**Background**

Dishwashing staff in commercial kitchens clear food from plates before the plates go into the machine. They need a pre-rinse spray valve: a hand-held, self-closing valve on the end of a hose hung over the sink. It is squeezed hundreds of times a day, often with hot water, and is knocked against sinks and dishes. The maker is a brass valve and fittings works.

**Goals**

- Give strong separate jets using 3.5 to 5 l/min at 4.1 bar.
- Open with one hand, at no more than 40 N under the fingers at 4.1 bar. The resting span under the middle finger is at most 75 mm.
- Shut unaided on release, and stay shut.
- Run hands-free when the user deliberately sets it so.
- Keep the hand at least 100 mm behind the jets, on a handle that can be held with the hottest water running.
- Let the kitchen renew the shut-off seal with common hand tools.

**Constraints**

- Volume: 20,000 a year.
- Supply: 1 to 8.6 bar, 4 to 82 °C.
- Hose connection: 1/2-14 NPSM male on the valve. It must also take hoses with male 3/4-14 UNS and male 7/8-20 UNEF ends.
- Size: at most 300 mm long without extra fittings; the head at most 85 mm across, to enter jugs and pans.
- Mass: at most 1.1 kg with everything supplied.
- Strength: no damage from a 150 N squeeze centred under the fingers.
- Duty: 500 squeezes a day for a year between seal changes.
- Drinking water: at most 0.25% lead, as a weighted average over wetted surfaces.
- Edges that meet dishes must be soft.
- Assembly is by hand at a bench. Water passages must be reachable by straight drills, since the works has no cored castings.

# The design

**1. What the brief asks of the valve**

The hard case is 8.6 bar at 82 °C. The jets restrict the flow, so the whole valve, head included, sees nearly full supply pressure while spraying. The hand works mostly at 4.1 bar. A 150 N squeeze is abuse, and should end in a solid stop and not in the valve stem.

**2. Let the supply help to shut it**

The choice is a poppet that opens against the supply or with it. If the supply pushed it open, the spring would have to hold 57 mm² × 0.86 MPa = 49 N on the 8.5 mm throat before sealing at all, and a surge could open it. I put the poppet under its seat, so pressure closes it. The spring then gives 21 N shut and 40 N open. Over the 24 mm² seat ring, 21 N is 0.9 MPa, before the supply adds its share.

The inlet enters below the seat and the outlet leaves above it. This puts the neck 21.5 mm above the handle axis and makes every passage in the body a straight drilling. A neck in line with the handle would need a sloping passage, or an extra drilling with a plug.

**3. A lever pivoted at the front**

At 4.1 bar the open stem pushes up with 78.5 mm² × 0.41 MPa + 40 N = 72 N. A plain push button would exceed the 40 N limit. A lever pivoted 25.5 mm ahead of the stem, with the fingers about 105 mm behind the pivot, brings this to 72 × 28.3 / 105 = 19 N without friction.

- The stroke is 6 mm. The flow needs far less; the rest leaves room for slack in the hold-open device.
- The lever's R6 cross rib slides from 3.2 mm ahead of the stem axis to 2.8 mm behind it, always on the flat of the button.
- At full stroke the lever's knee meets the grip, 0.5 mm before the stem's shoulder bottoms. A hard squeeze therefore goes into the handle.
- The stem lifts the lever, so it needs no spring of its own. Four degrees of free play above the shut position keep the lever from holding the seal off its seat.

The lever is PA6-GF30, an open channel with 3.5 mm walls and a central web. The same shape in brass would weigh six times as much. At 150 N the moment at the knee is 150 × 37.5 = 5,600 N·mm; over a section modulus of about 270 mm³ that is about 20 MPa. The leg just above the knee is only 10 mm deep and sees about 30 MPa. Hot, damp PA6-GF30 breaks only above 50 MPa.

**4. A seal that can be renewed**

The bonnet carries seat, guide and stem as one cartridge. The seat washer is flat EPDM, 12 × 2 mm, bitten 0.3 mm (15%) by a raised ring. A brass cup confines it. If the rubber creeps, the cup's rim meets the bonnet after another 0.3 mm.

The stem runs in a 10 mm bore with about 23 mm of guide when shut, and the lever bears only 7.6 mm above it. A short guide low in the body could let the sliding rib tilt and jam the stem.

**5. Holding 1.6 kN at the spray head**

Pressure over the 48 mm inside the face plate's rim is 1,810 mm² × 0.86 MPa = 1,560 N. Snap lugs would have to carry that in hot plastic. One stainless M5 screw takes it at 1,560 / 14.2 = 110 MPa, into a bridge across the cup's inlet. Even class A2-50 yields only at 210 MPa, but the preload isn't in this sum and must be worked out before release.

The face plate is PPS-GF40 with a 3 mm wall and six ribs. Its boss lands on the bridge, which fixes the gap between plate and cup at 3.2 mm. The bumper's 4 mm lip fills that gap at 20% squeeze, so one EPDM piece is both soft edge and seal. Keys behind both rims resist the pressure that pushes the lip outward. The bumper is 22.5 mm long, and its front stands 2 mm ahead of the face plate. At 19 mm it would end 1.5 mm behind the plate's front, and a flat drop would land on plastic.

Six 0.8 mm jets total 3.0 mm². At 4.1 bar the ideal speed is 28.6 m/s; with a coefficient of 0.83 the flow is 4.3 l/min. The 4.5 mm outlet drilling has five times the jets' area.

**6. Handle, hands-free use and other hoses**

A brass tube carries water, hose thread and bending load. Polypropylene moulded round it is 4.4 mm thick over the waist. The 36 mm of exposed neck helps put the front of the grip 122 mm behind the jets.

For hands-free running, a loose stainless ring with a 42 mm bore slips over grip and squeezed lever. Its slack costs about half a millimetre of stem stroke. A latch on the lever would add a moving piece and could catch by accident.

Two loose adapters take the other hoses. A PP washer seals the hose end; the valve's own O-ring seals the other side.

**7. Making it at 20,000 a year**

- **Body and cup:** hot forged C69300, then machined. Forging needs draft and round edges, with machining stock on the body's milled faces. The dies also sink a hot-surface sign into the body's flanks.
- **Bonnet, stem, washer cup, neck, tube and adapters:** turned from C69300 bar. Threads end in reliefs or run-outs, and O-rings get lead-ins.
- **Lever and face plate:** injection moulded. The lever's channel opens downward; slides form its cheeks and eyes. The plate is gated in its screw hole, which avoids a weld line there.
- **Grip:** moulded round the tube in a split mould.
- **Bumper:** compression moulded, parted at the middle of the lip, away from the sealing faces.
- **Flat washers:** die-cut from sheet.
- **Spring and ring:** coiled from stainless wire; the ring is butt welded.
- **Sleeve nut:** cold headed, slotted, drilled and tapped.
- **Bought:** five O-rings of 1.5 mm cord, three pan-head screws and a fibre washer.

Visible brass is chromed. All the brass is C69300, with at most 0.1% lead. CW617N and C360 are easier to cut but hold 2 to 3%, some ten times the 0.25% allowed.

**8. Assembly**

1. Screw the neck into the body and the cup onto the neck, with pipe sealant.
2. Drop the spring into the body.
3. Fit the O-rings to stem and bonnet, grease the guide and push the stem down through the bonnet. Hold it with a 2.5 mm pin through the side ports, then screw on seat washer and cup with thread locker.
4. Screw this cartridge into the body.
5. Fit bumper, face plate, fibre washer and M5 screw.
6. Grease the lever's pad and set the lever over its lug; fit sleeve nut and pivot screw with thread locker.
7. Fit the nipple's O-ring and screw on the handle with thread locker. Its hose O-ring sits behind a lip.
8. Test open and shut; pack the loose fittings.

**9. Check against the brief**

| Target | Verdict |
|---|---|
| 3.5 to 5 l/min at 4.1 bar | Met by calculation: 4.3. Whether the jets stay separate and clean strongly is to be tested |
| 40 N at the fingers | To be tested: 19 N without friction; a dry guide and rough pad might reach about 41 N. Both must be greased at assembly and at each seal change, with a silicone grease approved for drinking water |
| Span 75 mm | Met: 64 mm at the middle finger, about 72 mm if the lever swings out through its free play |
| Shuts and holds, 1 to 8.6 bar, 4 to 82 °C | To be tested; try the first heads hot at 13 bar |
| Hands-free | To be tested: the stem stays over 5 mm open, but only friction keeps the ring in place. If it slips, the lever's tail needs a notch for it |
| Hand 100 mm behind jets | Met: 122 mm |
| Handle holdable at 82 °C | Probably missed: 4.4 mm of polypropylene passes about 45 W/m²K and still air takes only about 10, so the surface settles near 70 °C. ISO 13732-1 gives 48 °C for ten minutes' contact. The grip needs an air gap or a thicker, foamed cover, then a test |
| Seal renewed with common tools | Met: spanner, screwdrivers and a 2.5 mm pin, with fresh thread locker and grease |
| Hose threads | Met: one direct, two by adapter |
| Length 300 mm, head 85 mm | Met: 270 and 73 mm |
| Mass 1.1 kg | Met: 0.9 to 1.0 kg |
| 150 N squeeze | Met by calculation: about 30 MPa in the lever against more than 50 when hot; it may flex 3 to 4 mm |
| A year's duty | To be tested |
| 0.25% lead | Met: C69300 holds at most 0.1%. Its cutting data must still be proved before sale |
| Soft edges | To be tested: the rubber rim stands 2 mm ahead of the face plate, so in a flat drop rubber lands first; drop tests have to show whether 2 mm is enough |
| 20,000 a year, straight drillings | Drillings met. The volume, about 80 a working day, isn't shown until machine and bench times are worked out |

Still open: the lever's upward stop bears only about 100 N at the tip, with no margin, so the lever's front wall must be made stronger. The grip resists turning only by its shrinkage onto a plain waist. If a torque test fails, the waist needs a knurl. Body, neck and bonnet are bare metal and run hot. So does the back of the spray cup. As on other pre-rinse valves, only the grip is meant for holding. Bare chrome doesn't tell a new user so, and the body therefore carries the hot-surface sign, ISO 7010 W017, 21 mm wide on both flanks. It is sunk 0.4 mm into the metal, since a label would not last in hot water and detergent. The buyer has yet to be asked whether the sign is enough; if not, the metal next to the grip needs a cover.

design.py (build123d, millimetres) builds the pieces and their assembly, and ends with product, the parts list, where each made piece names the folder of its shop programs. Its other words: bodies: what moves as one, the first standing still; joins: how the copies of a body hold; joints: a tree, each at 0 in the pose drawn; holds_by: the pair that keeps a setting, or hand, or load; stops: copies that meet at the end of a range; followers: pushed along until they touch; springs: their two ends; order: each copy with the way it comes from, and how far; show: about six seconds of the product at work; stands: false if it is held, hung or bolted down; beside: lies by the product; yearly: how many are made in a year; spec: the ratings, loads, sizes and flows of such a product.

FILE: design.py
"""Pre-rinse spray valve: a squeeze lever opens a spring-shut poppet."""
from math import acos, atan2, cos, dist, radians, sin, tan

from build123d import *


# Threads: major diameter, pitch, tap drill
HOSE_THREAD = (20.9, 1.814, 19)  # 1/2-14 NPSM
UNS_THREAD = (19.05, 1.814, 17.25)  # 3/4-14 UNS, hoses of other makes
UNEF_THREAD = (22.2, 1.27, 21)  # 7/8-20 UNEF, hoses of other makes
BONNET_THREAD = NIPPLE_THREAD = (18, 1, 17)  # M18 x 1
NECK_THREAD = (14, 1, 13)  # M14 x 1
M5, M4, M3 = (5, 0.8, 4.2), (4, 0.7, 3.3), (3, 0.5, 2.5)
CORD, GLAND, GROOVE_W = 1.5, 1.2, 2.1  # O-rings: cord, squeezed by a fifth, groove width
BREAK, DRILL_POINT = 0.3, 0.3  # a broken edge; a drill's point, in diameters

# Body. Origin: on the valve's axis, in the top face
VALVE_X, TOP_Z = 106, 46
FRONT, REAR, BOTTOM, CHIN, HEEL = -34, 12, -43, -19.5, -5
BODY_W = 23
BODY_R, CORNER_R, HEEL_R, FORGE_DRAFT, STOCK = 3.5, 4.5, 8, 3, 1.5
NECK_Z, INLET_Z = -9.5, -31
PIVOT_X, PIVOT_Z = -25.5, 9
LUG_BACK, NOSE_X, NOSE_Z, NOSE_R = -19.5, -36.5, 6.5, 3.5
LUG_W, LUG_R, LUG_HOLE = 10, 6.5, 6.5
MOUTH_D, MOUTH_DEPTH, TAP_DEPTH, LEAD_IN = 19, 2.3, 9.5, 0.9
GALLERY_DEPTH, CHAMBER_D, CHAMBER_DEPTH, POCKET_D, POCKET_DEPTH = 14, 15, 37.5, 14, 39
SOCKET_TAP, SOCKET_DEPTH = 18, 20  # for the neck
OUTLET_D, OUTLET_Z, INLET_D = 4.5, -11.5, 8
NIPPLE_GAP, NIPPLE_RELIEF_D = 4, 16.5
NIPPLE_THREAD_L, NIPPLE_STOP, NIPPLE_L = 13.5, 17, 24.5
STOP_D, PILOT_BORE, FIT = 16.8, 13.4, 0.1
SIGN_X, SIGN_Z, SIGN_R, SIGN_LINE, SIGN_DEPTH = -4, -22, 12, 1.2, 0.4  # hot-surface sign

# Neck, cup, bumper and face plate. Their z runs from the spray face to the body
NECK_D, NECK_L = 16, 36
CUP_D, CUP_RIM, CUP_L, CUP_TIP_D = 54, 8.5, 23, 18
NECK_BORE, NECK_IN_BODY, NECK_IN_CUP, RELIEF_W = 9, 16.5, 9, 2
CUP_WALL, CUP_TAP, CUP_DRILL = 2, 10.5, 13
HUB_D, HUB_Z, BRIDGE_W, BRIDGE_L, BRIDGE_Z, INSIDE_DRAFT = 22, 13, 9.5, 17.5, 1.5, 5
BUMPER_R, BUMPER_MID_R, BUMPER_L, BUMPER_AHEAD, BUMPER_EDGE = 36.7, 34.5, 22.5, 2, 2.5  # ahead of the face plate, so that rubber lands first
BUMPER_BORE, LIP_D, LIP_T, LIP_SQUEEZED, CUP_KEY_D, FACE_KEY_D, KEY_H = 54.2, 43, 4, 3.2, 49, 47.5, 2
FACE_FLAT_D, FACE_BEVEL, FACE_L, FACE_WALL = 42, 3.5, 9.8, 3
HEAD_ROOM_D, HEAD_ROOM, BOSS_D, SCREW_HOLE, FIBRE_D, FIBRE_T = 10.5, 5, 13, 5.3, 10, 1
RIB_T, RIB_Z, RIB_ROOT_R = 2.5, 7, 2
JETS, JET_D, JET_CIRCLE, JET_LAND, JET_MOUTH = 6, 0.8, 28, 1.2, 2.4  # about 4.3 l/min at 4.1 bar
MOULD_DRAFT = 1

# Bonnet, stem with its button, washer cup and spring, from the body's origin
COLLAR_D, COLLAR_H, CONE_D, CONE_TOP_D, BONNET_H, FLATS_AF, FLATS_H = 26.5, 6, 24.5, 16.5, 25, 14, 4.5
THREAD_Z, WAIST_D, LAND_Z, NOSE_SEAL_Z, FOOT_Z, SEAT_Z = -8, 12, -13.5, -17.2, -18.3, -19.1
GUIDE_BORE, GUIDE_FLOOR, THROAT_D, SEAT_D, SEAT_BREAK, PORT_D, PORT_Z = 10, -6.5, 8.5, 10.5, 0.2, 3.5, -10.75
BUTTON_D, BUTTON_R = GUIDE_BORE - FIT, 0.8
STEM_GLAND, STEM_SEAL_Z, STEM_WAIST, KEEPER_D, KEEPER_T = 1.25, 2.5, 6, 7.7, 1.2
STEM_TAP, STEM_DRILL, TOMMY_D, TOMMY_Z = 7.5, 9, 2.5, -6.5
WASHER_D, WASHER_BORE, WASHER_T, BITE = 12, 5, 2, 0.3
POPPET_D, POPPET_RIM, POPPET_T, POPPET_HOLE, TAIL_D, TAIL_L = 13.6, 2.2, 1.2, 3.2, 10.5, 2.5
SPRING_D, SPRING_WIRE, SPRING_COILS, SPRING_FREE = 13.5, 1.3, 4.5, 24  # 21 N shut, 40 N open

# Lever, as it stands when squeezed. Origin: the pivot. Corners: x, z, radius
SWING, FREE_PLAY = 13.5, 4  # down to the grip, where the ring fits over both; up to the lug's nose
EYE_R, TIP, TIP_R, UNDERSIDE = 7.5, (141, -17.5), 3.7, 17
BACK_CORNERS = [(-7, 29.5, 6), (55, 27.2, 5), (71, -14, 4)]
BELLY_CORNERS = [(67.5, -26.7, 3), (40.5, UNDERSIDE, 4), (8.5, UNDERSIDE, 2.5)]
LEVER_EDGE, LEVER_REACH, FORK_Z, FORK_RAMP = 2, 40, 7, 55
LEVER_W, LEVER_TIP_W, LEVER_WALL, WEB_T, WEB_Z, ROOT_R = 18, 14, 3.5, 2.4, 9, 0.8
PAD_X, PAD_R, PAD_H, PAD_RIB = 28.3, 6, 0.6, 3.5  # a rounded cross rib bears on the flat of the button
FORK_W, EYE_D, BARREL_D, BARREL_L, NUT_HEAD_D, NUT_HEAD_T = 22, 6.6, 6.4, 22.5, 10, 2.2
NUT_SLOT, NUT_TAP, NUT_DRILL = 1.2, 11.5, 13

# Water tube and grip. Their z runs from the tube's front end to the hose
TUBE_L, TUBE_SHOULDER, INLET_RELIEF_D, INLET_RELIEF_W = 146, 133.5, 18.3, 3
TUBE_D, TUBE_BORE, TUBE_WAIST, WAIST_FROM, WAIST_TO = 22, 13, 18.2, 19, 127
TUBE_TAP, PILOT_DEPTH, HOSE_LIP_D, HOSE_SEAL_D = 11, 22, 16.2, 17.2
GRIP_D, GRIP_FROM, HEX_AF, HEX_L, HEX_R, BEAD_D, BEAD_W = 27, 0.5, 27.5, 17, 3, 29, 4.5

# Loose fittings
RING_D, RING_WIRE = 53, 5.5
ADAPTER_D, STRAIGHT_L, TAPERED_L, TAPER_D, BAND_H, BAND_AF, STRAIGHT_FLATS_H = 26.5, 28, 31.5, 24, 9.5, 25, 11
ADAPTER_THREAD_L, ADAPTER_SOCKET, ADAPTER_BORE, UNDERCUT = 9, 12, 13, 0.4
GASKET_D, GASKET_BORE, GASKET_T = 16.8, 11, 2
GASKET_SEAT_D, GASKET_SEAT_DEPTH = 17.2, 1.2

# Worked out
STOP_ANGLE = SWING + FREE_PLAY
RIM_X = FACE_L + LIP_SQUEEZED
TUBE_X = VALVE_X + REAR + NIPPLE_GAP
WASHER_Z = SEAT_Z + BITE - WASHER_T
POPPET_Z = WASHER_Z - POPPET_T
SPRING_L = POCKET_DEPTH + POPPET_Z
PAD_Z = UNDERSIDE - PAD_H + PAD_R
BUTTON_TOP = PIVOT_Z + PAD_X * sin(radians(SWING)) + PAD_Z * cos(radians(SWING)) - PAD_R
BOSS_Z = RIM_X + BRIDGE_Z

# Grooves: root diameter, from z, to z
PILOT_GROOVE = (PILOT_BORE - 2 * GLAND, NIPPLE_STOP + 3.5, NIPPLE_STOP + 3.5 + GROOVE_W)
NIPPLE_GROOVE = (NIPPLE_RELIEF_D, 0, NIPPLE_GAP)
COLLAR_GROOVE = (MOUTH_D - 2 * GLAND, -MOUTH_DEPTH, 0)
GALLERY_GROOVE = (WAIST_D, LAND_Z, THREAD_Z)
NOSE_GROOVE = (CHAMBER_D - 2 * GLAND, NOSE_SEAL_Z, NOSE_SEAL_Z + GROOVE_W)
STEM_GROOVE = (GUIDE_BORE - 2 * STEM_GLAND, STEM_SEAL_Z, STEM_SEAL_Z + GROOVE_W)
WAIST_GROOVE = (STEM_WAIST, SEAT_Z + KEEPER_T, 0)
NECK_GROOVE = (12.6, NECK_L / 2, NECK_L / 2 + RELIEF_W)
INLET_GROOVE = (INLET_RELIEF_D, TUBE_SHOULDER, TUBE_SHOULDER + INLET_RELIEF_W)


def tip_of(d, z, chamfer):
    """Two corners (diameter, z): the chamfer on an end that looks to +z."""
    return [(d - 2 * chamfer, z), (d, z - chamfer)]


def foot_of(d, z, chamfer):
    """The same on an end that looks to -z."""
    return [(d, z + chamfer), (d - 2 * chamfer, z)]


# Turned outlines, from the +z end, but PILOT_SEAT and GASKET_SEAT from the -z end: diameter, z
NIPPLE = [*tip_of(PILOT_BORE - FIT, NIPPLE_L, 0.5), (PILOT_BORE - FIT, NIPPLE_STOP), (STOP_D, NIPPLE_STOP),
          *tip_of(NIPPLE_THREAD[0], NIPPLE_THREAD_L, (NIPPLE_THREAD[0] - STOP_D) / 2), (NIPPLE_THREAD[0], 0)]
NECK_ENDS = {side: [*tip_of(NECK_THREAD[0], NECK_L / 2 + length, 0.7), (NECK_THREAD[0], NECK_L / 2), (NECK_D, NECK_L / 2)]
             for side, length in ((1, NECK_IN_BODY), (-1, NECK_IN_CUP))}
CUP = [(CUP_TIP_D, CUP_L), (CUP_D - 2 * CUP_RIM * tan(radians(FORGE_DRAFT)), CUP_RIM), (CUP_D, 0)]
BONNET_TOP = [*tip_of(CONE_TOP_D, BONNET_H, BREAK), (CONE_D, COLLAR_H), (COLLAR_D, COLLAR_H - 1)]
BONNET_FOOT = [*foot_of(COLLAR_D, 0, 0.8), (BONNET_THREAD[0], 0), *foot_of(BONNET_THREAD[0], THREAD_Z, 0.6), (CHAMBER_D - FIT, THREAD_Z),
               *foot_of(CHAMBER_D - FIT, FOOT_Z, 0.4), (SEAT_D + 2 * (FOOT_Z - SEAT_Z), FOOT_Z), (SEAT_D, SEAT_Z)]
GUIDE = [(GUIDE_BORE + LEAD_IN, BONNET_H), (GUIDE_BORE, BONNET_H - 1.2), (GUIDE_BORE, GUIDE_FLOOR)]
STEM = [(BUTTON_D, BUTTON_TOP), *foot_of(BUTTON_D, 0, BREAK), (KEEPER_D, 0), (KEEPER_D, SEAT_Z), (WASHER_BORE, SEAT_Z), (WASHER_BORE, WASHER_Z)]
POPPET = [(POPPET_D, POPPET_RIM), (POPPET_D, -POPPET_T), (TAIL_D, -POPPET_T), *foot_of(TAIL_D, -POPPET_T - TAIL_L, 0.8)]
TUBE_REAR = [*tip_of(HOSE_THREAD[0], TUBE_L, 1.2), (HOSE_THREAD[0], TUBE_SHOULDER), (TUBE_D, TUBE_SHOULDER)]
PILOT_SEAT = [(PILOT_BORE + LEAD_IN, NIPPLE_STOP - NIPPLE_GAP), (PILOT_BORE, NIPPLE_STOP - NIPPLE_GAP + 1.2), (PILOT_BORE, PILOT_DEPTH)]
HOSE_SEAT = [(HOSE_LIP_D, TUBE_L), (HOSE_SEAL_D, TUBE_L - GLAND)]
TUBE_MIDDLE = [(TUBE_D, WAIST_TO + 4), (TUBE_WAIST, WAIST_TO), (TUBE_WAIST, WAIST_FROM + 4), (TUBE_D, WAIST_FROM)]
SLEEVE_NUT = [*tip_of(BARREL_D, BARREL_L, BREAK), (BARREL_D, 0), (NUT_HEAD_D, 0), *foot_of(NUT_HEAD_D, -NUT_HEAD_T, 1)]
STRAIGHT = [*tip_of(ADAPTER_D, STRAIGHT_L, 0.6), *foot_of(ADAPTER_D, 0, 0.6)]
TAPERED = [*tip_of(TAPER_D, TAPERED_L, 0.5), (ADAPTER_D, BAND_H), *foot_of(ADAPTER_D, 0, 0.6)]
GASKET_SEAT = [(GASKET_SEAT_D + 1.2, ADAPTER_SOCKET), (GASKET_SEAT_D, ADAPTER_SOCKET + 0.6), (GASKET_SEAT_D, ADAPTER_SOCKET + GASKET_SEAT_DEPTH)]


def spun(corners, bore=0, radius=0):
    """An outline of (diameter, z) turned about Z; radius rounds the corners between its ends."""
    with BuildPart() as part:
        with BuildSketch(Plane.XZ) as section:
            closed = dict.fromkeys([(bore, corners[0][1]), *corners, (bore, corners[-1][1])])
            Polygon(*[(d / 2, z) for d, z in closed], align=None)
            if radius:
                fillet([section.vertices().sort_by_distance((d / 2, z))[0] for d, z in corners[1:-1]], radius)
        revolve()
    return part.part


def groove(root, z0, z1):
    return spun([(2 * COLLAR_D, z0), (2 * COLLAR_D, z1)], bore=root)


def socket(thread, tapped, drilled, point=False):
    """A tapped hole from z = 0 down, with a flat floor or the drill's point."""
    major, _, core = thread
    corners = [(major, 0), (major, -tapped), (core, -tapped), (core, -drilled)]
    return spun(corners + [(0, -drilled - DRILL_POINT * core)] * point)


def drafted(outline, depth, edge):
    """A forged slab about the XZ plane: drafted from the parting, its edges rounded."""
    with BuildPart() as part:
        extrude(Plane.XZ * outline, depth / 2, dir=(0, -1, 0), taper=FORGE_DRAFT)
        fillet(part.faces().sort_by(Axis.Y)[0].edges(), edge)
        mirror(about=Plane.XZ)
    return part.part


def body_forging():
    """The body before machining, without its nipple."""
    slope = (CHIN - BOTTOM) / (HEEL - FRONT)
    lug_top = lambda x: (x, PIVOT_Z + (LUG_R + STOCK) / cos(radians(STOP_ANGLE)) + (x - PIVOT_X) * tan(radians(STOP_ANGLE)))
    with BuildSketch() as block:
        Polygon((FRONT - STOCK, STOCK), (FRONT - STOCK, CHIN + STOCK * slope), (HEEL, BOTTOM), (REAR + STOCK, BOTTOM), (REAR + STOCK, STOCK), align=None)
        fillet(block.vertices().sort_by_distance((HEEL, BOTTOM))[0], HEEL_R)
        fillet(block.vertices().filter_by(lambda v: abs(v.X - HEEL) > HEEL_R), CORNER_R)
    with BuildSketch() as lug:
        Polygon((NOSE_X, -BODY_R), (LUG_BACK + STOCK, -BODY_R), lug_top(LUG_BACK + STOCK), lug_top(NOSE_X), align=None)
        fillet(lug.vertices().sort_by(Axis.Y)[-1], LUG_R + STOCK)
        fillet(lug.vertices().sort_by_distance(lug_top(NOSE_X))[0], NOSE_R)
    return drafted(block.face(), BODY_W, BODY_R) + drafted(lug.face(), LUG_W + 2 * STOCK, STOCK)


def hot_sign():
    """ISO 7010 W017, hot surface: a triangle round three waves over a bar, as a cutter about the XZ plane."""
    wave = [(SIGN_LINE / 3 * sin(radians(45 * k)), k / 2 - 1.2) for k in range(9)]
    with BuildPart() as sign:
        with BuildSketch(Plane.XZ):
            for r, mode in (SIGN_R, Mode.ADD), (SIGN_R - 2 * SIGN_LINE, Mode.SUBTRACT):
                Polygon(*[(r * cos(radians(a)), r * sin(radians(a))) for a in (90, 210, 330)], align=None, mode=mode)
            with Locations((0, -2.8)):
                Rectangle(9, SIGN_LINE)
            with GridLocations(2.2, 0, 3, 1):
                Polygon(*[(x + SIGN_LINE / 2, z) for x, z in wave], *[(x - SIGN_LINE / 2, z) for x, z in reversed(wave)], align=None)
        extrude(amount=SIGN_DEPTH, both=True)
    return sign.part


def make_body():
    front = Plane((FRONT, 0, NECK_Z), z_dir=(-1, 0, 0))
    rear = Plane((REAR, 0, INLET_Z), z_dir=(1, 0, 0))
    with BuildPart() as body:
        add(body_forging())
        for side in 1, -1:  # the forging dies sink the sign into both flanks
            add(Pos(SIGN_X, side * BODY_W / 2, SIGN_Z) * hot_sign(), mode=Mode.SUBTRACT)
        with BuildSketch():  # top face, milled round the lug
            Rectangle(100, 100)
            with Locations((LUG_BACK, 0)):
                Rectangle(50, LUG_W, align=(Align.MAX, Align.CENTER), mode=Mode.SUBTRACT)
        extrude(amount=20, mode=Mode.SUBTRACT)
        with Locations((FRONT, 0, NOSE_Z)):  # front face, under the stop nose
            Box(10, 50, 50, align=(Align.MAX, Align.CENTER, Align.MAX), mode=Mode.SUBTRACT)
        with Locations(Pos(PIVOT_X, 0, PIVOT_Z) * Rot(0, -STOP_ANGLE, 0) * Pos(Z=LUG_R)):  # the lug's top, milled as the lever's stop
            Box(4 * LUG_R, BODY_W, LUG_R, align=(Align.CENTER, Align.CENTER, Align.MIN), mode=Mode.SUBTRACT)
        split(bisect_by=rear, keep=Keep.BOTTOM)
        add(rear * (spun(NIPPLE) - groove(*PILOT_GROOVE) - groove(*NIPPLE_GROOVE)))
        add(socket(BONNET_THREAD, TAP_DEPTH, GALLERY_DEPTH), mode=Mode.SUBTRACT)  # valve chamber
        for d, z in (MOUTH_D, 0), (CHAMBER_D, -GALLERY_DEPTH):  # lead-ins for the O-rings
            add(spun([(d + LEAD_IN, z), (d, z - LEAD_IN / 2 / tan(radians(30)))]), mode=Mode.SUBTRACT)
        for d, depth in (MOUTH_D, MOUTH_DEPTH), (CHAMBER_D, CHAMBER_DEPTH), (POCKET_D, POCKET_DEPTH):
            Hole(d / 2, depth)
        add(front * socket(NECK_THREAD, SOCKET_TAP, SOCKET_DEPTH), mode=Mode.SUBTRACT)
        for d, z, to in (OUTLET_D, OUTLET_Z, FRONT), (INLET_D, INLET_Z, REAR + NIPPLE_L):  # waterways
            with BuildSketch(Plane.YZ), Locations((0, z)):
                Circle(d / 2)
            extrude(amount=to, mode=Mode.SUBTRACT)
        with Locations(Plane((PIVOT_X, 0, PIVOT_Z), z_dir=(0, 1, 0))):
            Hole(LUG_HOLE / 2, LUG_W)
    return body.part


def make_neck():
    with BuildPart() as neck:
        for side, end in NECK_ENDS.items():
            add(Plane((0, 0, 0), z_dir=(0, 0, side)) * (spun([*end, (NECK_D, 0)], NECK_BORE) - groove(*NECK_GROOVE)))
    return neck.part


def cup_hollow():
    """The forged room in the cup, round the hub and the screw bridge"""
    lean = 2 * tan(radians(INSIDE_DRAFT))
    mouth, fall = CUP_D - 2 * CUP_WALL, (CUP_L - CUP_RIM) / (CUP[1][0] - CUP_TIP_D)
    wall_z = CUP_RIM - CUP_WALL / 2
    wall_d, root_d = mouth - lean * wall_z, HUB_D + 1
    with BuildPart() as hollow:
        add(spun([(mouth + lean * STOCK, -STOCK), (wall_d, wall_z), (root_d, wall_z + (wall_d - root_d) * fall), (HUB_D, HUB_Z), (1, HUB_Z)], radius=1.2))
        with BuildSketch(Plane.XY.offset(HUB_Z)):
            SlotOverall(BRIDGE_L + lean * HUB_Z, BRIDGE_W + lean * HUB_Z)
        extrude(amount=-HUB_Z, taper=INSIDE_DRAFT, mode=Mode.SUBTRACT)
    return hollow.part


def make_cup():
    with BuildPart() as cup:
        add(spun(CUP))
        add(cup_hollow(), mode=Mode.SUBTRACT)
        Cylinder(HUB_D / 2, 2 * BRIDGE_Z, mode=Mode.SUBTRACT)  # the bridge is faced
        add(Pos(Z=CUP_L) * socket(NECK_THREAD, CUP_TAP, CUP_DRILL), mode=Mode.SUBTRACT)  # opens a window each side of it
        Hole(M5[0] / 2, CUP_L)
    return cup.part


def make_bumper():
    lip = RIM_X - LIP_SQUEEZED / 2 + BUMPER_AHEAD
    corner = lambda k, r: Vector(r, 0).rotate(Axis.Z, 45 * k)
    with BuildPart() as bumper:
        with BuildSketch() as octagon:
            with BuildLine():
                for k in range(8):
                    ThreePointArc(corner(k, BUMPER_R), corner(k + 0.5, BUMPER_MID_R), corner(k + 1, BUMPER_R))
            make_face()
            fillet(octagon.vertices(), 2 * BUMPER_EDGE)
        extrude(amount=BUMPER_L)
        fillet(bumper.faces().filter_by(Plane.XY).edges(), BUMPER_EDGE)
        Hole(BUMPER_BORE / 2, BUMPER_L)
        fillet(bumper.edges().filter_by(GeomType.CIRCLE).filter_by(lambda e: abs(e.radius - BUMPER_BORE / 2) < 0.01), 1)
        with BuildSketch(Plane.XY.offset(lip)):  # the lip that seals the head
            Circle(BUMPER_BORE / 2)
            Circle(LIP_D / 2, mode=Mode.SUBTRACT)
        extrude(amount=LIP_T / 2, both=True)
        for d, side in (CUP_KEY_D, 1), (FACE_KEY_D, -1):  # keys behind the rims of cup and face plate against the pressure
            add(spun([(d, lip), (d, lip + side * (LIP_T / 2 + KEY_H))], LIP_D))
    return bumper.part


def face_blank():
    """The outside of the face plate, with the room for the screw's head."""
    lean = 2 * tan(radians(MOULD_DRAFT))
    return spun([(CUP_D, FACE_L), (CUP_D - lean * (FACE_L - FACE_BEVEL), FACE_BEVEL), (FACE_FLAT_D, 0), (HEAD_ROOM_D + lean * HEAD_ROOM, 0),
                 (HEAD_ROOM_D, HEAD_ROOM), (SCREW_HOLE, HEAD_ROOM)])

def face_ribs():
    """The boss, which lands on the bridge, and a rib between each two jets; the ribs fall from its top toward the rim."""
    with BuildPart() as ribs:
        with BuildSketch(Plane.XY.offset(BOSS_Z)):
            Circle(BOSS_D / 2)
        extrude(amount=-BOSS_Z, taper=-MOULD_DRAFT)
        with BuildSketch(Plane.XY.offset(BOSS_Z)), PolarLocations(BOSS_D / 2 - 1, JETS, 180 / JETS):
            Rectangle(CUP_D / 2, RIB_T, align=(Align.MIN, Align.CENTER))
        extrude(amount=-BOSS_Z, taper=-MOULD_DRAFT / 2)
        upright = ribs.edges().group_by(Axis.Z, tol_digits=0)[1]
        fillet(upright.sort_by_distance((0, 0, BOSS_Z / 2))[:2 * JETS], RIB_ROOT_R)
        add(spun([(BOSS_D + RIB_ROOT_R, BOSS_Z), (LIP_D - 1, RIB_Z), (CUP_D - FACE_WALL, RIB_Z), (CUP_D - FACE_WALL, FACE_BEVEL),
                  (FACE_FLAT_D, FACE_WALL - 1), (HEAD_ROOM_D + 1, FACE_WALL - 1), (HEAD_ROOM_D + 1, HEAD_ROOM + 1)]), mode=Mode.INTERSECT)
    return ribs.part


def make_face_plate():
    lean = 2 * tan(radians(MOULD_DRAFT))
    rim, hub = CUP_D - 2 * FACE_WALL, HEAD_ROOM_D + 2 * FACE_WALL
    with BuildPart() as face:
        add(face_blank())
        add(spun([(rim, FACE_L), (rim - lean * FACE_L, FACE_BEVEL + FACE_WALL / 2), (FACE_FLAT_D - 1, FACE_WALL), (hub, FACE_WALL),
                  (hub - 1, HEAD_ROOM + FACE_WALL - 1), (BOSS_D - 1, HEAD_ROOM + FACE_WALL)]), mode=Mode.SUBTRACT)
        add(face_ribs())
        Hole(SCREW_HOLE / 2, BOSS_Z)
        with PolarLocations(JET_CIRCLE / 2, JETS):
            add(spun([(JET_D, 0), (JET_D, JET_LAND), (JET_MOUTH, FACE_WALL)]), mode=Mode.SUBTRACT)
    return face.part

def make_bonnet():
    with BuildPart() as bonnet:
        add(spun(BONNET_TOP + BONNET_FOOT, THROAT_D))
        add(spun(GUIDE), mode=Mode.SUBTRACT)  # guides the stem right up to the button
        chamfer(bonnet.faces().sort_by(Axis.Z)[0].inner_wires().edges(), SEAT_BREAK)
        for sizes in COLLAR_GROOVE, GALLERY_GROOVE, NOSE_GROOVE:
            add(groove(*sizes), mode=Mode.SUBTRACT)
        with BuildSketch(Plane.XY.offset(BONNET_H)), GridLocations(0, FLATS_AF + 10, 1, 2):  # spanner flats
            Rectangle(COLLAR_D, 10)
        extrude(amount=-FLATS_H, mode=Mode.SUBTRACT)
        with Locations(Plane.XZ.shift_origin((0, 0, PORT_Z)), Plane.YZ.shift_origin((0, 0, PORT_Z))):  # side ports
            Hole(PORT_D / 2, WAIST_D)
    return bonnet.part


def make_stem():
    """Button, guide, waist and the keeper that clamps the seat washer, in one piece."""
    with BuildPart() as stem:
        add(spun(STEM))
        fillet(stem.faces().sort_by(Axis.Z)[-1].edges(), BUTTON_R)
        for sizes in STEM_GROOVE, WAIST_GROOVE:
            add(groove(*sizes), mode=Mode.SUBTRACT)
        add(Pos(Z=WASHER_Z) * Rot(180, 0, 0) * socket(M3, STEM_TAP, STEM_DRILL, point=True), mode=Mode.SUBTRACT)
        with Locations(Plane.XZ.shift_origin((0, 0, TOMMY_Z))):  # a pin through the bonnet's ports holds the stem while its screw is turned
            Hole(TOMMY_D / 2, STEM_WAIST)
    return stem.part


def make_washer_cup():
    """Confines the seat washer and seats the spring. Screwed against the stem's end, it squeezes the washer under the keeper"""
    with BuildPart() as cup:
        add(spun(POPPET, POPPET_HOLE))
        with Locations((0, 0, POPPET_RIM)):
            Hole(WASHER_D / 2, POPPET_RIM)
    return cup.part


def flat_ring(d, bore, height):
    with BuildPart() as ring:
        with BuildSketch():
            Circle(d / 2)
            Circle(bore / 2, mode=Mode.SUBTRACT)
        extrude(amount=height)
    return ring.part


def make_seat_washer():
    return flat_ring(WASHER_D, WASHER_BORE, WASHER_T)


def make_spring():
    return flat_ring(SPRING_D, SPRING_D - 2 * SPRING_WIRE, SPRING_L)


def touch(centre, radius, corner, side):
    """Where a line from the corner touches the circle."""
    angle = atan2(corner[1] - centre[1], corner[0] - centre[0]) + side * acos(radius / dist(centre, corner[:2]))
    return centre[0] + radius * cos(angle), centre[1] + radius * sin(angle)


def rounded(start, corners, end):
    return FilletPolyline(start, *[c[:2] for c in corners], end, radius=[c[2] for c in corners])


def lever_side():
    with BuildSketch() as side:
        with BuildLine():
            back = rounded(touch((0, 0), EYE_R, BACK_CORNERS[0], 1), BACK_CORNERS, touch(TIP, TIP_R, BACK_CORNERS[-1], -1))
            belly = rounded(touch(TIP, TIP_R, BELLY_CORNERS[0], 1), BELLY_CORNERS, touch((0, 0), EYE_R, BELLY_CORNERS[-1], -1))
            ThreePointArc(back @ 1, (TIP[0] + TIP_R, TIP[1]), belly @ 0)
            ThreePointArc(belly @ 1, (0, -EYE_R), back @ 0)
        make_face()
    return side.sketch


def lever_slab(at_pivot, at_tip, draft):
    """A slab about the XZ plane that narrows to the tip, and by the draft toward the lever's back."""
    with BuildPart() as slab:
        Box(2.2 * TIP[0], 2 * LEVER_W, 2 * LEVER_REACH)
        for side in 1, -1:
            flank = Plane((0, side * at_pivot / 2, 0), z_dir=((at_pivot - at_tip) / 2 / TIP[0], side, tan(radians(draft))))
            split(bisect_by=flank, keep=Keep.BOTTOM)
    return slab.part


def lever_bar(outline, at_pivot, at_tip):
    with BuildPart() as bar:
        extrude(Plane.XZ * outline, LEVER_W, both=True)
        add(lever_slab(at_pivot, at_tip, MOULD_DRAFT), mode=Mode.INTERSECT)
        flanks = bar.faces().sort_by(Axis.Y)
        fillet(flanks[0].edges() + flanks[-1].edges(), LEVER_EDGE)
    return bar.part


def lever_blank():
    with BuildSketch() as cheek:
        add(lever_side())
        Rectangle(4 * EYE_R, 4 * FORK_Z, mode=Mode.INTERSECT)
    with BuildPart() as blank:
        add(lever_bar(cheek.sketch, FORK_W, FORK_W))
        with BuildSketch(Plane.YZ), Locations((0, FORK_Z)):  # the fork's thick cheeks end in a ramp above the eyes
            Rectangle(2 * FORK_W, FORK_W, align=(Align.CENTER, Align.MAX))
            Trapezoid(FORK_W, EYE_R, FORK_RAMP, align=(Align.CENTER, Align.MIN))
        extrude(amount=2 * EYE_R, both=True, mode=Mode.INTERSECT)
        add(lever_bar(lever_side(), LEVER_W, LEVER_TIP_W))
        with BuildSketch(Plane.XZ), Locations((PAD_X, PAD_Z)):
            Circle(PAD_R)
            Rectangle(2 * PAD_R, PAD_R, align=(Align.CENTER, Align.MIN), mode=Mode.SUBTRACT)
        extrude(amount=LEVER_W / 2 - LEVER_WALL, both=True)
    return blank.part


def lever_channel():
    """The open underside: two slots beside a web, parted by the cross rib, and the fork for the lug"""
    inside = lever_slab(LEVER_W - 2 * LEVER_WALL, LEVER_TIP_W - 2 * LEVER_WALL, MOULD_DRAFT)
    with BuildPart() as channel:
        with BuildSketch(Plane.XZ):
            with BuildLine():
                back = rounded((-EYE_R - 1, -LEVER_REACH), BACK_CORNERS, (TIP[0] + 2, TIP[1] + TIP_R))
                Polyline(back @ 1, (TIP[0] + 5, -LEVER_REACH), back @ 0)
            make_face()
            offset(amount=-LEVER_WALL)
        extrude(amount=LEVER_W, both=True)
        add(inside, mode=Mode.INTERSECT)
        add(lever_slab(WEB_T, WEB_T, -MOULD_DRAFT / 2), mode=Mode.SUBTRACT)
        flanks = channel.faces().sort_by(SortBy.AREA)[-4:]
        fillet(flanks.edges().filter_by(lambda e: e.center().Z > 2 * LEVER_WALL - LEVER_REACH), ROOT_R)
        with BuildSketch(Plane.XZ), Locations((PAD_X, UNDERSIDE - PAD_H)):
            Trapezoid(PAD_RIB, BACK_CORNERS[0][1] - UNDERSIDE, 90 + MOULD_DRAFT / 2, align=(Align.CENTER, Align.MIN))
        extrude(amount=LEVER_W, both=True, mode=Mode.SUBTRACT)
    with BuildPart() as fork:
        with BuildSketch(Plane.XZ):  # the front wall ends level with the lug's top, and meets its nose
            front, wall = -2 * EYE_R, LEVER_WALL - EYE_R
            Polygon((front, LUG_R), (front, -EYE_R - 1), (-front, -EYE_R - 1), (-front, WEB_Z), (wall + 1, WEB_Z), (wall, LUG_R), align=None)
        extrude(amount=LEVER_W, both=True)
        add(inside, mode=Mode.INTERSECT)
    return channel.part + fork.part


def make_lever():
    with BuildPart() as lever:
        add(lever_blank())
        add(lever_channel(), mode=Mode.SUBTRACT)
        with Locations(Plane.XZ):
            Hole(EYE_D / 2, LEVER_W)
    return lever.part


def make_sleeve_nut():
    with BuildPart() as nut:
        add(spun(SLEEVE_NUT))
        add(Pos(Z=BARREL_L) * socket(M4, NUT_TAP, NUT_DRILL, point=True), mode=Mode.SUBTRACT)
        with Locations((0, 0, -NUT_HEAD_T)):
            Box(NUT_HEAD_D, NUT_SLOT, 2 * NUT_SLOT, mode=Mode.SUBTRACT)
    return nut.part


def make_water_tube():
    with BuildPart() as tube:
        add(spun([*TUBE_REAR, *TUBE_MIDDLE, *foot_of(TUBE_D, 0, BREAK)], TUBE_BORE))
        add(groove(*INLET_GROOVE), mode=Mode.SUBTRACT)
        add(Rot(180, 0, 0) * socket(NIPPLE_THREAD, TUBE_TAP, NIPPLE_STOP - NIPPLE_GAP), mode=Mode.SUBTRACT)
        add(spun(PILOT_SEAT), mode=Mode.SUBTRACT)
        add(spun(HOSE_SEAT), mode=Mode.SUBTRACT)  # half dovetail: its lip keeps the hose's O-ring in
    return tube.part


def grip_blank():
    with BuildPart() as grip:
        with BuildSketch(Plane.XY.offset(GRIP_FROM)) as collar:
            RegularPolygon(HEX_AF / 2, 6, major_radius=False, rotation=30)
            fillet(collar.vertices(), HEX_R)
        extrude(amount=HEX_L)
        fillet(grip.faces().sort_by(Axis.Z)[0].edges(), 0.8)
        add(spun([(2 * TUBE_D, GRIP_FROM), (2 * TUBE_D, GRIP_FROM + 1), (TUBE_D, GRIP_FROM)], TUBE_D), mode=Mode.SUBTRACT)  # draft on the end face
        add(spun([(GRIP_D, GRIP_FROM + HEX_L), (GRIP_D, TUBE_SHOULDER - BEAD_W / 2)]))
        with BuildSketch(Plane.XZ), Locations((0, TUBE_SHOULDER)):  # end bead
            bead = Rectangle(BEAD_D / 2, BEAD_W, align=(Align.MIN, Align.MAX))
            fillet(bead.vertices().group_by(Axis.X)[-1], BEAD_W / 2 - 0.1)
        revolve()
    return grip.part


def make_grip():
    with BuildPart() as grip:
        add(grip_blank())
        add(spun([(TUBE_D, TUBE_L), *TUBE_MIDDLE, (TUBE_D, 0)]), mode=Mode.SUBTRACT)  # moulded round the tube
    return grip.part


def make_ring():
    """Pushed over the grip and the squeezed lever's tail, it holds the valve open."""
    with BuildPart() as ring:
        Torus((RING_D - RING_WIRE) / 2, RING_WIRE / 2)
    return ring.part


def adapter(outline, lower, upper, flats_z, flats_h):
    """A sleeve threaded from both ends. Each thread ends in a relief, so that a male end screws down to the web and squeezes its seal."""
    with BuildPart() as sleeve:
        add(spun(outline, ADAPTER_BORE))
        for end, (d, _, _) in (Rot(180, 0, 0), lower), (Pos(Z=outline[0][1]), upper):
            add(end * spun([(d, 0), (d, -ADAPTER_THREAD_L), (d + UNDERCUT, -ADAPTER_THREAD_L), (d + UNDERCUT, -ADAPTER_SOCKET)]), mode=Mode.SUBTRACT)
        with BuildSketch(Plane.XY.offset(flats_z)), GridLocations(0, BAND_AF + 10, 1, 2):  # spanner flats
            Rectangle(ADAPTER_D, 10)
        extrude(amount=flats_h, mode=Mode.SUBTRACT)
    return sleeve.part


def make_straight_adapter():
    return adapter(STRAIGHT, HOSE_THREAD, UNS_THREAD, STRAIGHT_L, -STRAIGHT_FLATS_H)


def make_tapered_adapter():
    with BuildPart() as sleeve:
        add(adapter(TAPERED, UNEF_THREAD, HOSE_THREAD, 0, BAND_H))
        add(spun(GASKET_SEAT), mode=Mode.SUBTRACT)  # centres the washer in the wide socket
    return sleeve.part


def make_adapter_washer():
    """Drops through either adapter's thread and seals the hose end on its web; the valve's inlet has its own O-ring."""
    return flat_ring(GASKET_D, GASKET_BORE, GASKET_T)


def o_ring(bore):
    with BuildPart() as ring:
        Torus((bore + CORD) / 2, CORD / 2)
    return ring.part


def pan_screw(d, length, head_d, head_h):
    """ISO 7045; its cross recess has straight walls"""
    with BuildPart() as screw:
        Cylinder(head_d / 2, head_h, align=(Align.CENTER, Align.CENTER, Align.MIN))
        fillet(screw.edges().sort_by(Axis.Z)[-1], 0.6 * head_h)
        add(spun([(d, 0), *foot_of(d, -length, d / 10)]))
        with BuildSketch(Plane.XY.offset(head_h)):
            Rectangle(d, d / 5)
            Rectangle(d / 5, d)
        extrude(amount=-head_h / 2, mode=Mode.SUBTRACT)
    return screw.part


def middle(sizes):
    return Pos(Z=(sizes[1] + sizes[2]) / 2)


if __name__ == "__main__":
    valve = Pos(VALVE_X, 0, TOP_Z)
    head = Pos(0, 0, TOP_Z + NECK_Z) * Rot(0, 90, 0)
    handle = Pos(TUBE_X, 0, TOP_Z + INLET_Z) * Rot(0, 90, 0)
    pivot = valve * Pos(PIVOT_X, 0, PIVOT_Z)
    assembly = Compound(children=[
        valve * make_body(),  # Body-1
        head * Pos(Z=VALVE_X + FRONT - NECK_L / 2) * make_neck(),  # Neck-1
        head * Pos(Z=RIM_X) * make_cup(),  # Spray cup-1
        head * Pos(Z=-BUMPER_AHEAD) * make_bumper(),  # Bumper-1
        head * make_face_plate(),  # Face plate-1
        head * Pos(Z=HEAD_ROOM - FIBRE_T) * flat_ring(FIBRE_D, SCREW_HOLE, FIBRE_T),  # Face washer-1
        head * Pos(Z=HEAD_ROOM - FIBRE_T) * Rot(180, 0, 0) * pan_screw(5, 20, 9.5, 3.7),  # Face screw-1
        valve * Rot(0, 0, -15) * make_bonnet(),  # Bonnet-1
        valve * middle(COLLAR_GROOVE) * o_ring(16),  # Collar O-ring-1
        valve * middle(NOSE_GROOVE) * o_ring(12),  # Nose O-ring-1
        valve * make_stem(),  # Stem-1
        valve * middle(STEM_GROOVE) * o_ring(7.5),  # Stem O-ring-1
        valve * Pos(Z=WASHER_Z) * make_seat_washer(),  # Seat washer-1
        valve * Pos(Z=WASHER_Z) * make_washer_cup(),  # Washer cup-1
        valve * Pos(Z=POPPET_Z - TAIL_L) * Rot(180, 0, 0) * pan_screw(3, 10, 5.6, 2.4),  # Washer screw-1
        valve * Pos(Z=-POCKET_DEPTH) * make_spring(),  # Spring-1
        pivot * Rot(0, -SWING, 0) * make_lever(),  # Lever-1
        pivot * Pos(Y=BARREL_L / 2) * Rot(90, 0, 0) * make_sleeve_nut(),  # Sleeve nut-1
        pivot * Pos(Y=-BARREL_L / 2) * Rot(90, 0, 0) * pan_screw(4, 10, 8, 3.1),  # Pivot screw-1
        handle * make_water_tube(),  # Water tube-1
        handle * make_grip(),  # Grip-1
        handle * Pos(Z=-NIPPLE_GAP) * middle(PILOT_GROOVE) * o_ring(11),  # Grip O-ring-1
        handle * Pos(Z=TUBE_L - GLAND + CORD / 2) * o_ring(14),  # Hose O-ring-1
        Pos(253.5, -47, RING_WIRE / 2) * make_ring(),  # Hold-open ring-1
        Pos(295, -3, 0) * Rot(0, 0, 90) * make_straight_adapter(),  # Straight adapter-1
        Pos(332, -3, 0) * Rot(0, 0, -45) * make_tapered_adapter(),  # Tapered adapter-1
        Pos(295.5, -50, 0) * make_adapter_washer(),  # Adapter washer-1
    ])


def thread(male, sizes, start, end):
    return {"male": male, "d": sizes[0], "pitch": sizes[1], "from": start, "to": end}


def axial(male, sizes, z0, z1):
    return thread(male, sizes, [0, 0, z0], [0, 0, z1])


def made(folder, material, finish, *threads):
    return {"folder": folder, "material": material, "finish": finish, **({"threads": list(threads)} if threads else {})}


def seal(bore):
    return {"bought": f"ORING {bore}x{CORD}", "material": "rubber EPDM", "finish": "black rubber"}


FORGED = BAR = "brass C69300"  # at most 0.1% lead
UP, DOWN, FORE, AFT, NEAR, FAR = [0, 0, 1], [0, 0, -1], [-1, 0, 0], [1, 0, 0], [0, -1, 0], [0, 1, 0]
product = {
    "name": "Pre-rinse spray valve",
    "yearly": 20000,

    "pieces": {
        "Body": made("body", FORGED, "chrome", axial(False, BONNET_THREAD, -MOUTH_DEPTH, -TAP_DEPTH),
                     thread(False, NECK_THREAD, [FRONT, 0, NECK_Z], [FRONT + SOCKET_TAP, 0, NECK_Z]),
                     thread(True, NIPPLE_THREAD, [REAR + NIPPLE_THREAD_L, 0, INLET_Z], [REAR + NIPPLE_GAP, 0, INLET_Z])),
        "Neck": made("neck", BAR, "chrome", *[axial(True, NECK_THREAD, s * end[0][1], s * NECK_GROOVE[2]) for s, end in NECK_ENDS.items()]),
        "Spray cup": made("spray_cup", FORGED, "chrome", axial(False, NECK_THREAD, CUP_L, CUP_L - CUP_TAP), axial(False, M5, BRIDGE_Z, CUP_L - CUP_DRILL)),
        "Bumper": made("bumper", "rubber EPDM", "#33332f rubber"),
        "Face plate": made("face_plate", "PPS-GF40", "black plastic"),
        "Face washer": {"bought": "fibre sealing washer 5.3 x 10 x 1", "material": "vulcanised fibre", "finish": "#8a3324 plastic", "grams": 0.1},  # seals under the screw's head
        "Face screw": {"bought": "ISO7045 M5x20", "material": "stainless steel 304", "finish": "stainless steel"},
        "Bonnet": made("bonnet", BAR, "chrome", axial(True, BONNET_THREAD, THREAD_Z, -MOUTH_DEPTH)),
        "Collar O-ring": seal(16),
        "Nose O-ring": seal(12),
        "Stem": made("stem", BAR, "chrome", axial(False, M3, WASHER_Z, WASHER_Z + STEM_TAP)),
        "Stem O-ring": seal(7.5),
        "Seat washer": made("seat_washer", "rubber EPDM", "black rubber"),
        "Washer cup": made("washer_cup", BAR, "brass"),
        "Washer screw": {"bought": "ISO7045 M3x10", "material": "stainless steel 304", "finish": "stainless steel"},
        "Spring": made("spring", "stainless steel 304", "stainless steel"),
        "Lever": made("lever", "PA6-GF30", "#1f1e1b plastic"),
        "Sleeve nut": made("sleeve_nut", "stainless steel 304", "stainless steel", axial(False, M4, BARREL_L, BARREL_L - NUT_TAP)),
        "Pivot screw": {"bought": "ISO7045 M4x10", "material": "stainless steel 304", "finish": "stainless steel"},
        "Water tube": made("water_tube", BAR, "chrome", axial(False, NIPPLE_THREAD, 0, TUBE_TAP), axial(True, HOSE_THREAD, TUBE_L, INLET_GROOVE[2])),
        "Grip": made("grip", "PP", "#161613 plastic"),
        "Grip O-ring": seal(11),
        "Hose O-ring": seal(14),
        "Hold-open ring": made("ring", "stainless steel 304", "polished stainless steel"),
        "Straight adapter": made("straight_adapter", BAR, "chrome"),
        "Tapered adapter": made("tapered_adapter", BAR, "chrome"),
        "Adapter washer": made("adapter_washer", "PP", "white plastic"),
    },
    "bodies": {"frame": ["Body-1"], "lever": ["Lever-1"], "stem": ["Stem-1", "Stem O-ring-1", "Seat washer-1", "Washer cup-1", "Washer screw-1"]},
    "joins": [
        ["Neck-1", "Body-1", "glue"], ["Neck-1", "Spray cup-1", "glue"],  # screwed in, sealed and locked with anaerobic pipe sealant
        ["Water tube-1", "Body-1", "glue"],  # screwed against the nipple's shoulder with thread locker
        ["Washer screw-1", "Stem-1", "glue"], ["Pivot screw-1", "Sleeve nut-1", "glue"],  # screwed home with thread locker
        ["Grip-1", "Water tube-1", "overmould"],
        ["Hose O-ring-1", "Water tube-1", "snap"],  # behind the dovetail's lip; the hose's nut squeezes its cord by a fifth
    ],

    "joints": [
        {"name": "squeeze", "type": "hinge", "on": "frame", "moves": "lever", "at": [VALVE_X + PIVOT_X, 0, TOP_Z + PIVOT_Z], "axis": FAR,
         "range": [-FREE_PLAY, SWING], "holds_by": "hand"},
        {"name": "poppet", "type": "slide", "on": "frame", "moves": "stem", "at": [VALVE_X, 0, TOP_Z], "axis": DOWN, "range": [0, -GUIDE_FLOOR]},  # it may also turn
    ],
    "stops": [
        {"joint": "squeeze", "at": SWING, "between": ["Lever-1", "Grip-1"]},
        {"joint": "squeeze", "at": -FREE_PLAY, "between": ["Lever-1", "Body-1"]},
        {"joint": "poppet", "at": 0, "between": ["Seat washer-1", "Bonnet-1"]},
        {"joint": "poppet", "at": -GUIDE_FLOOR, "between": ["Stem-1", "Bonnet-1"]},
    ],
    "followers": [{"joint": "poppet", "between": ["Stem-1", "Lever-1"], "toward": -1}],
    "springs": [{"copy": "Spring-1", "from": ["frame", [VALVE_X, 0, TOP_Z - POCKET_DEPTH]], "to": ["stem", [VALVE_X, 0, TOP_Z + POPPET_Z]]}],
    "order": [
        {"put": ["Body-1"]},
        {"put": ["Neck-1"], "from": FORE, "travel": 22},
        {"put": ["Spray cup-1"], "from": FORE, "travel": 15},
        {"put": ["Spring-1"], "from": UP, "travel": 45},
        {"group": "plunger", "steps": [
            {"put": ["Stem-1"]},
            {"put": ["Stem O-ring-1"], "from": DOWN, "travel": 28}]},
        {"group": "cartridge", "steps": [
            {"put": ["Bonnet-1"]},
            {"put": ["Collar O-ring-1"], "from": DOWN, "travel": 25},
            {"put": ["Nose O-ring-1"], "from": DOWN, "travel": 8},
            {"put": ["@plunger"], "from": UP, "travel": 50},
            {"put": ["Seat washer-1"], "from": DOWN, "travel": 5},
            {"put": ["Washer cup-1"], "from": DOWN, "travel": 5},
            {"put": ["Washer screw-1"], "from": DOWN, "travel": 12}]},
        {"put": ["@cartridge"], "from": UP, "travel": 50},
        {"put": ["Bumper-1"], "from": FORE, "travel": 15},
        {"put": ["Face plate-1"], "from": FORE, "travel": 20},
        {"put": ["Face washer-1"], "from": FORE, "travel": 8},
        {"put": ["Face screw-1"], "from": FORE, "travel": 28},
        {"put": ["Lever-1"], "from": UP, "travel": 45},
        {"put": ["Sleeve nut-1"], "from": FAR, "travel": 22},
        {"put": ["Pivot screw-1"], "from": NEAR, "travel": 15},
        {"put": ["Grip O-ring-1"], "from": AFT, "travel": 8},
        {"group": "handle", "steps": [
            {"put": ["Water tube-1"]},
            {"put": ["Grip-1"], "from": AFT, "travel": 150},  # not slid on but injection moulded round the tube
            {"put": ["Hose O-ring-1"], "from": AFT, "travel": 5}]},
        {"put": ["@handle"], "from": AFT, "travel": 24},
        {"put": ["Hold-open ring-1", "Straight adapter-1", "Tapered adapter-1", "Adapter washer-1"], "from": UP, "travel": 35},
    ],
    "show": [{"move": {"squeeze": SWING}, "seconds": 1.2}, {"move": {"squeeze": 0}, "seconds": 0.8},
             {"move": {"squeeze": SWING}, "seconds": 1}, {"move": {"squeeze": SWING}, "seconds": 2}, {"move": {"squeeze": 0}, "seconds": 1}],
    "stands": False,  # it hangs from its hose or is held
    "beside": ["Hold-open ring-1", "Straight adapter-1", "Tapered adapter-1", "Adapter washer-1"],
    "spec": {
        "grams": 900,
        "mates": [["Water tube-1", "1/2 NPSM"]],
        "loads": [{"in": "Body-1", "bar": 8.6}, {"in": "Water tube-1", "bar": 8.6}, {"in": "Spray cup-1", "bar": 8.6},
                  {"on": "Lever-1", "newtons": 150, "way": DOWN, "at": [VALVE_X + PIVOT_X + 105, 0, TOP_Z + 20]}],
        "work": [{"drive": "squeeze", "by": "hand", "out": "poppet", "travel": 6, "newtons": 105}],  # to push the washer down at 8.6 bar
        "flows": [{"of": "water", "bar": 8.6, "in": [TUBE_X + TUBE_L - 3, 0, TOP_Z + INLET_Z], "out": [FACE_WALL - 0.5, 0, TOP_Z + NECK_Z + JET_CIRCLE / 2],
                   "open": {"squeeze": SWING}, "shut": {"squeeze": 0}, "bore": JET_D}],
    },
}
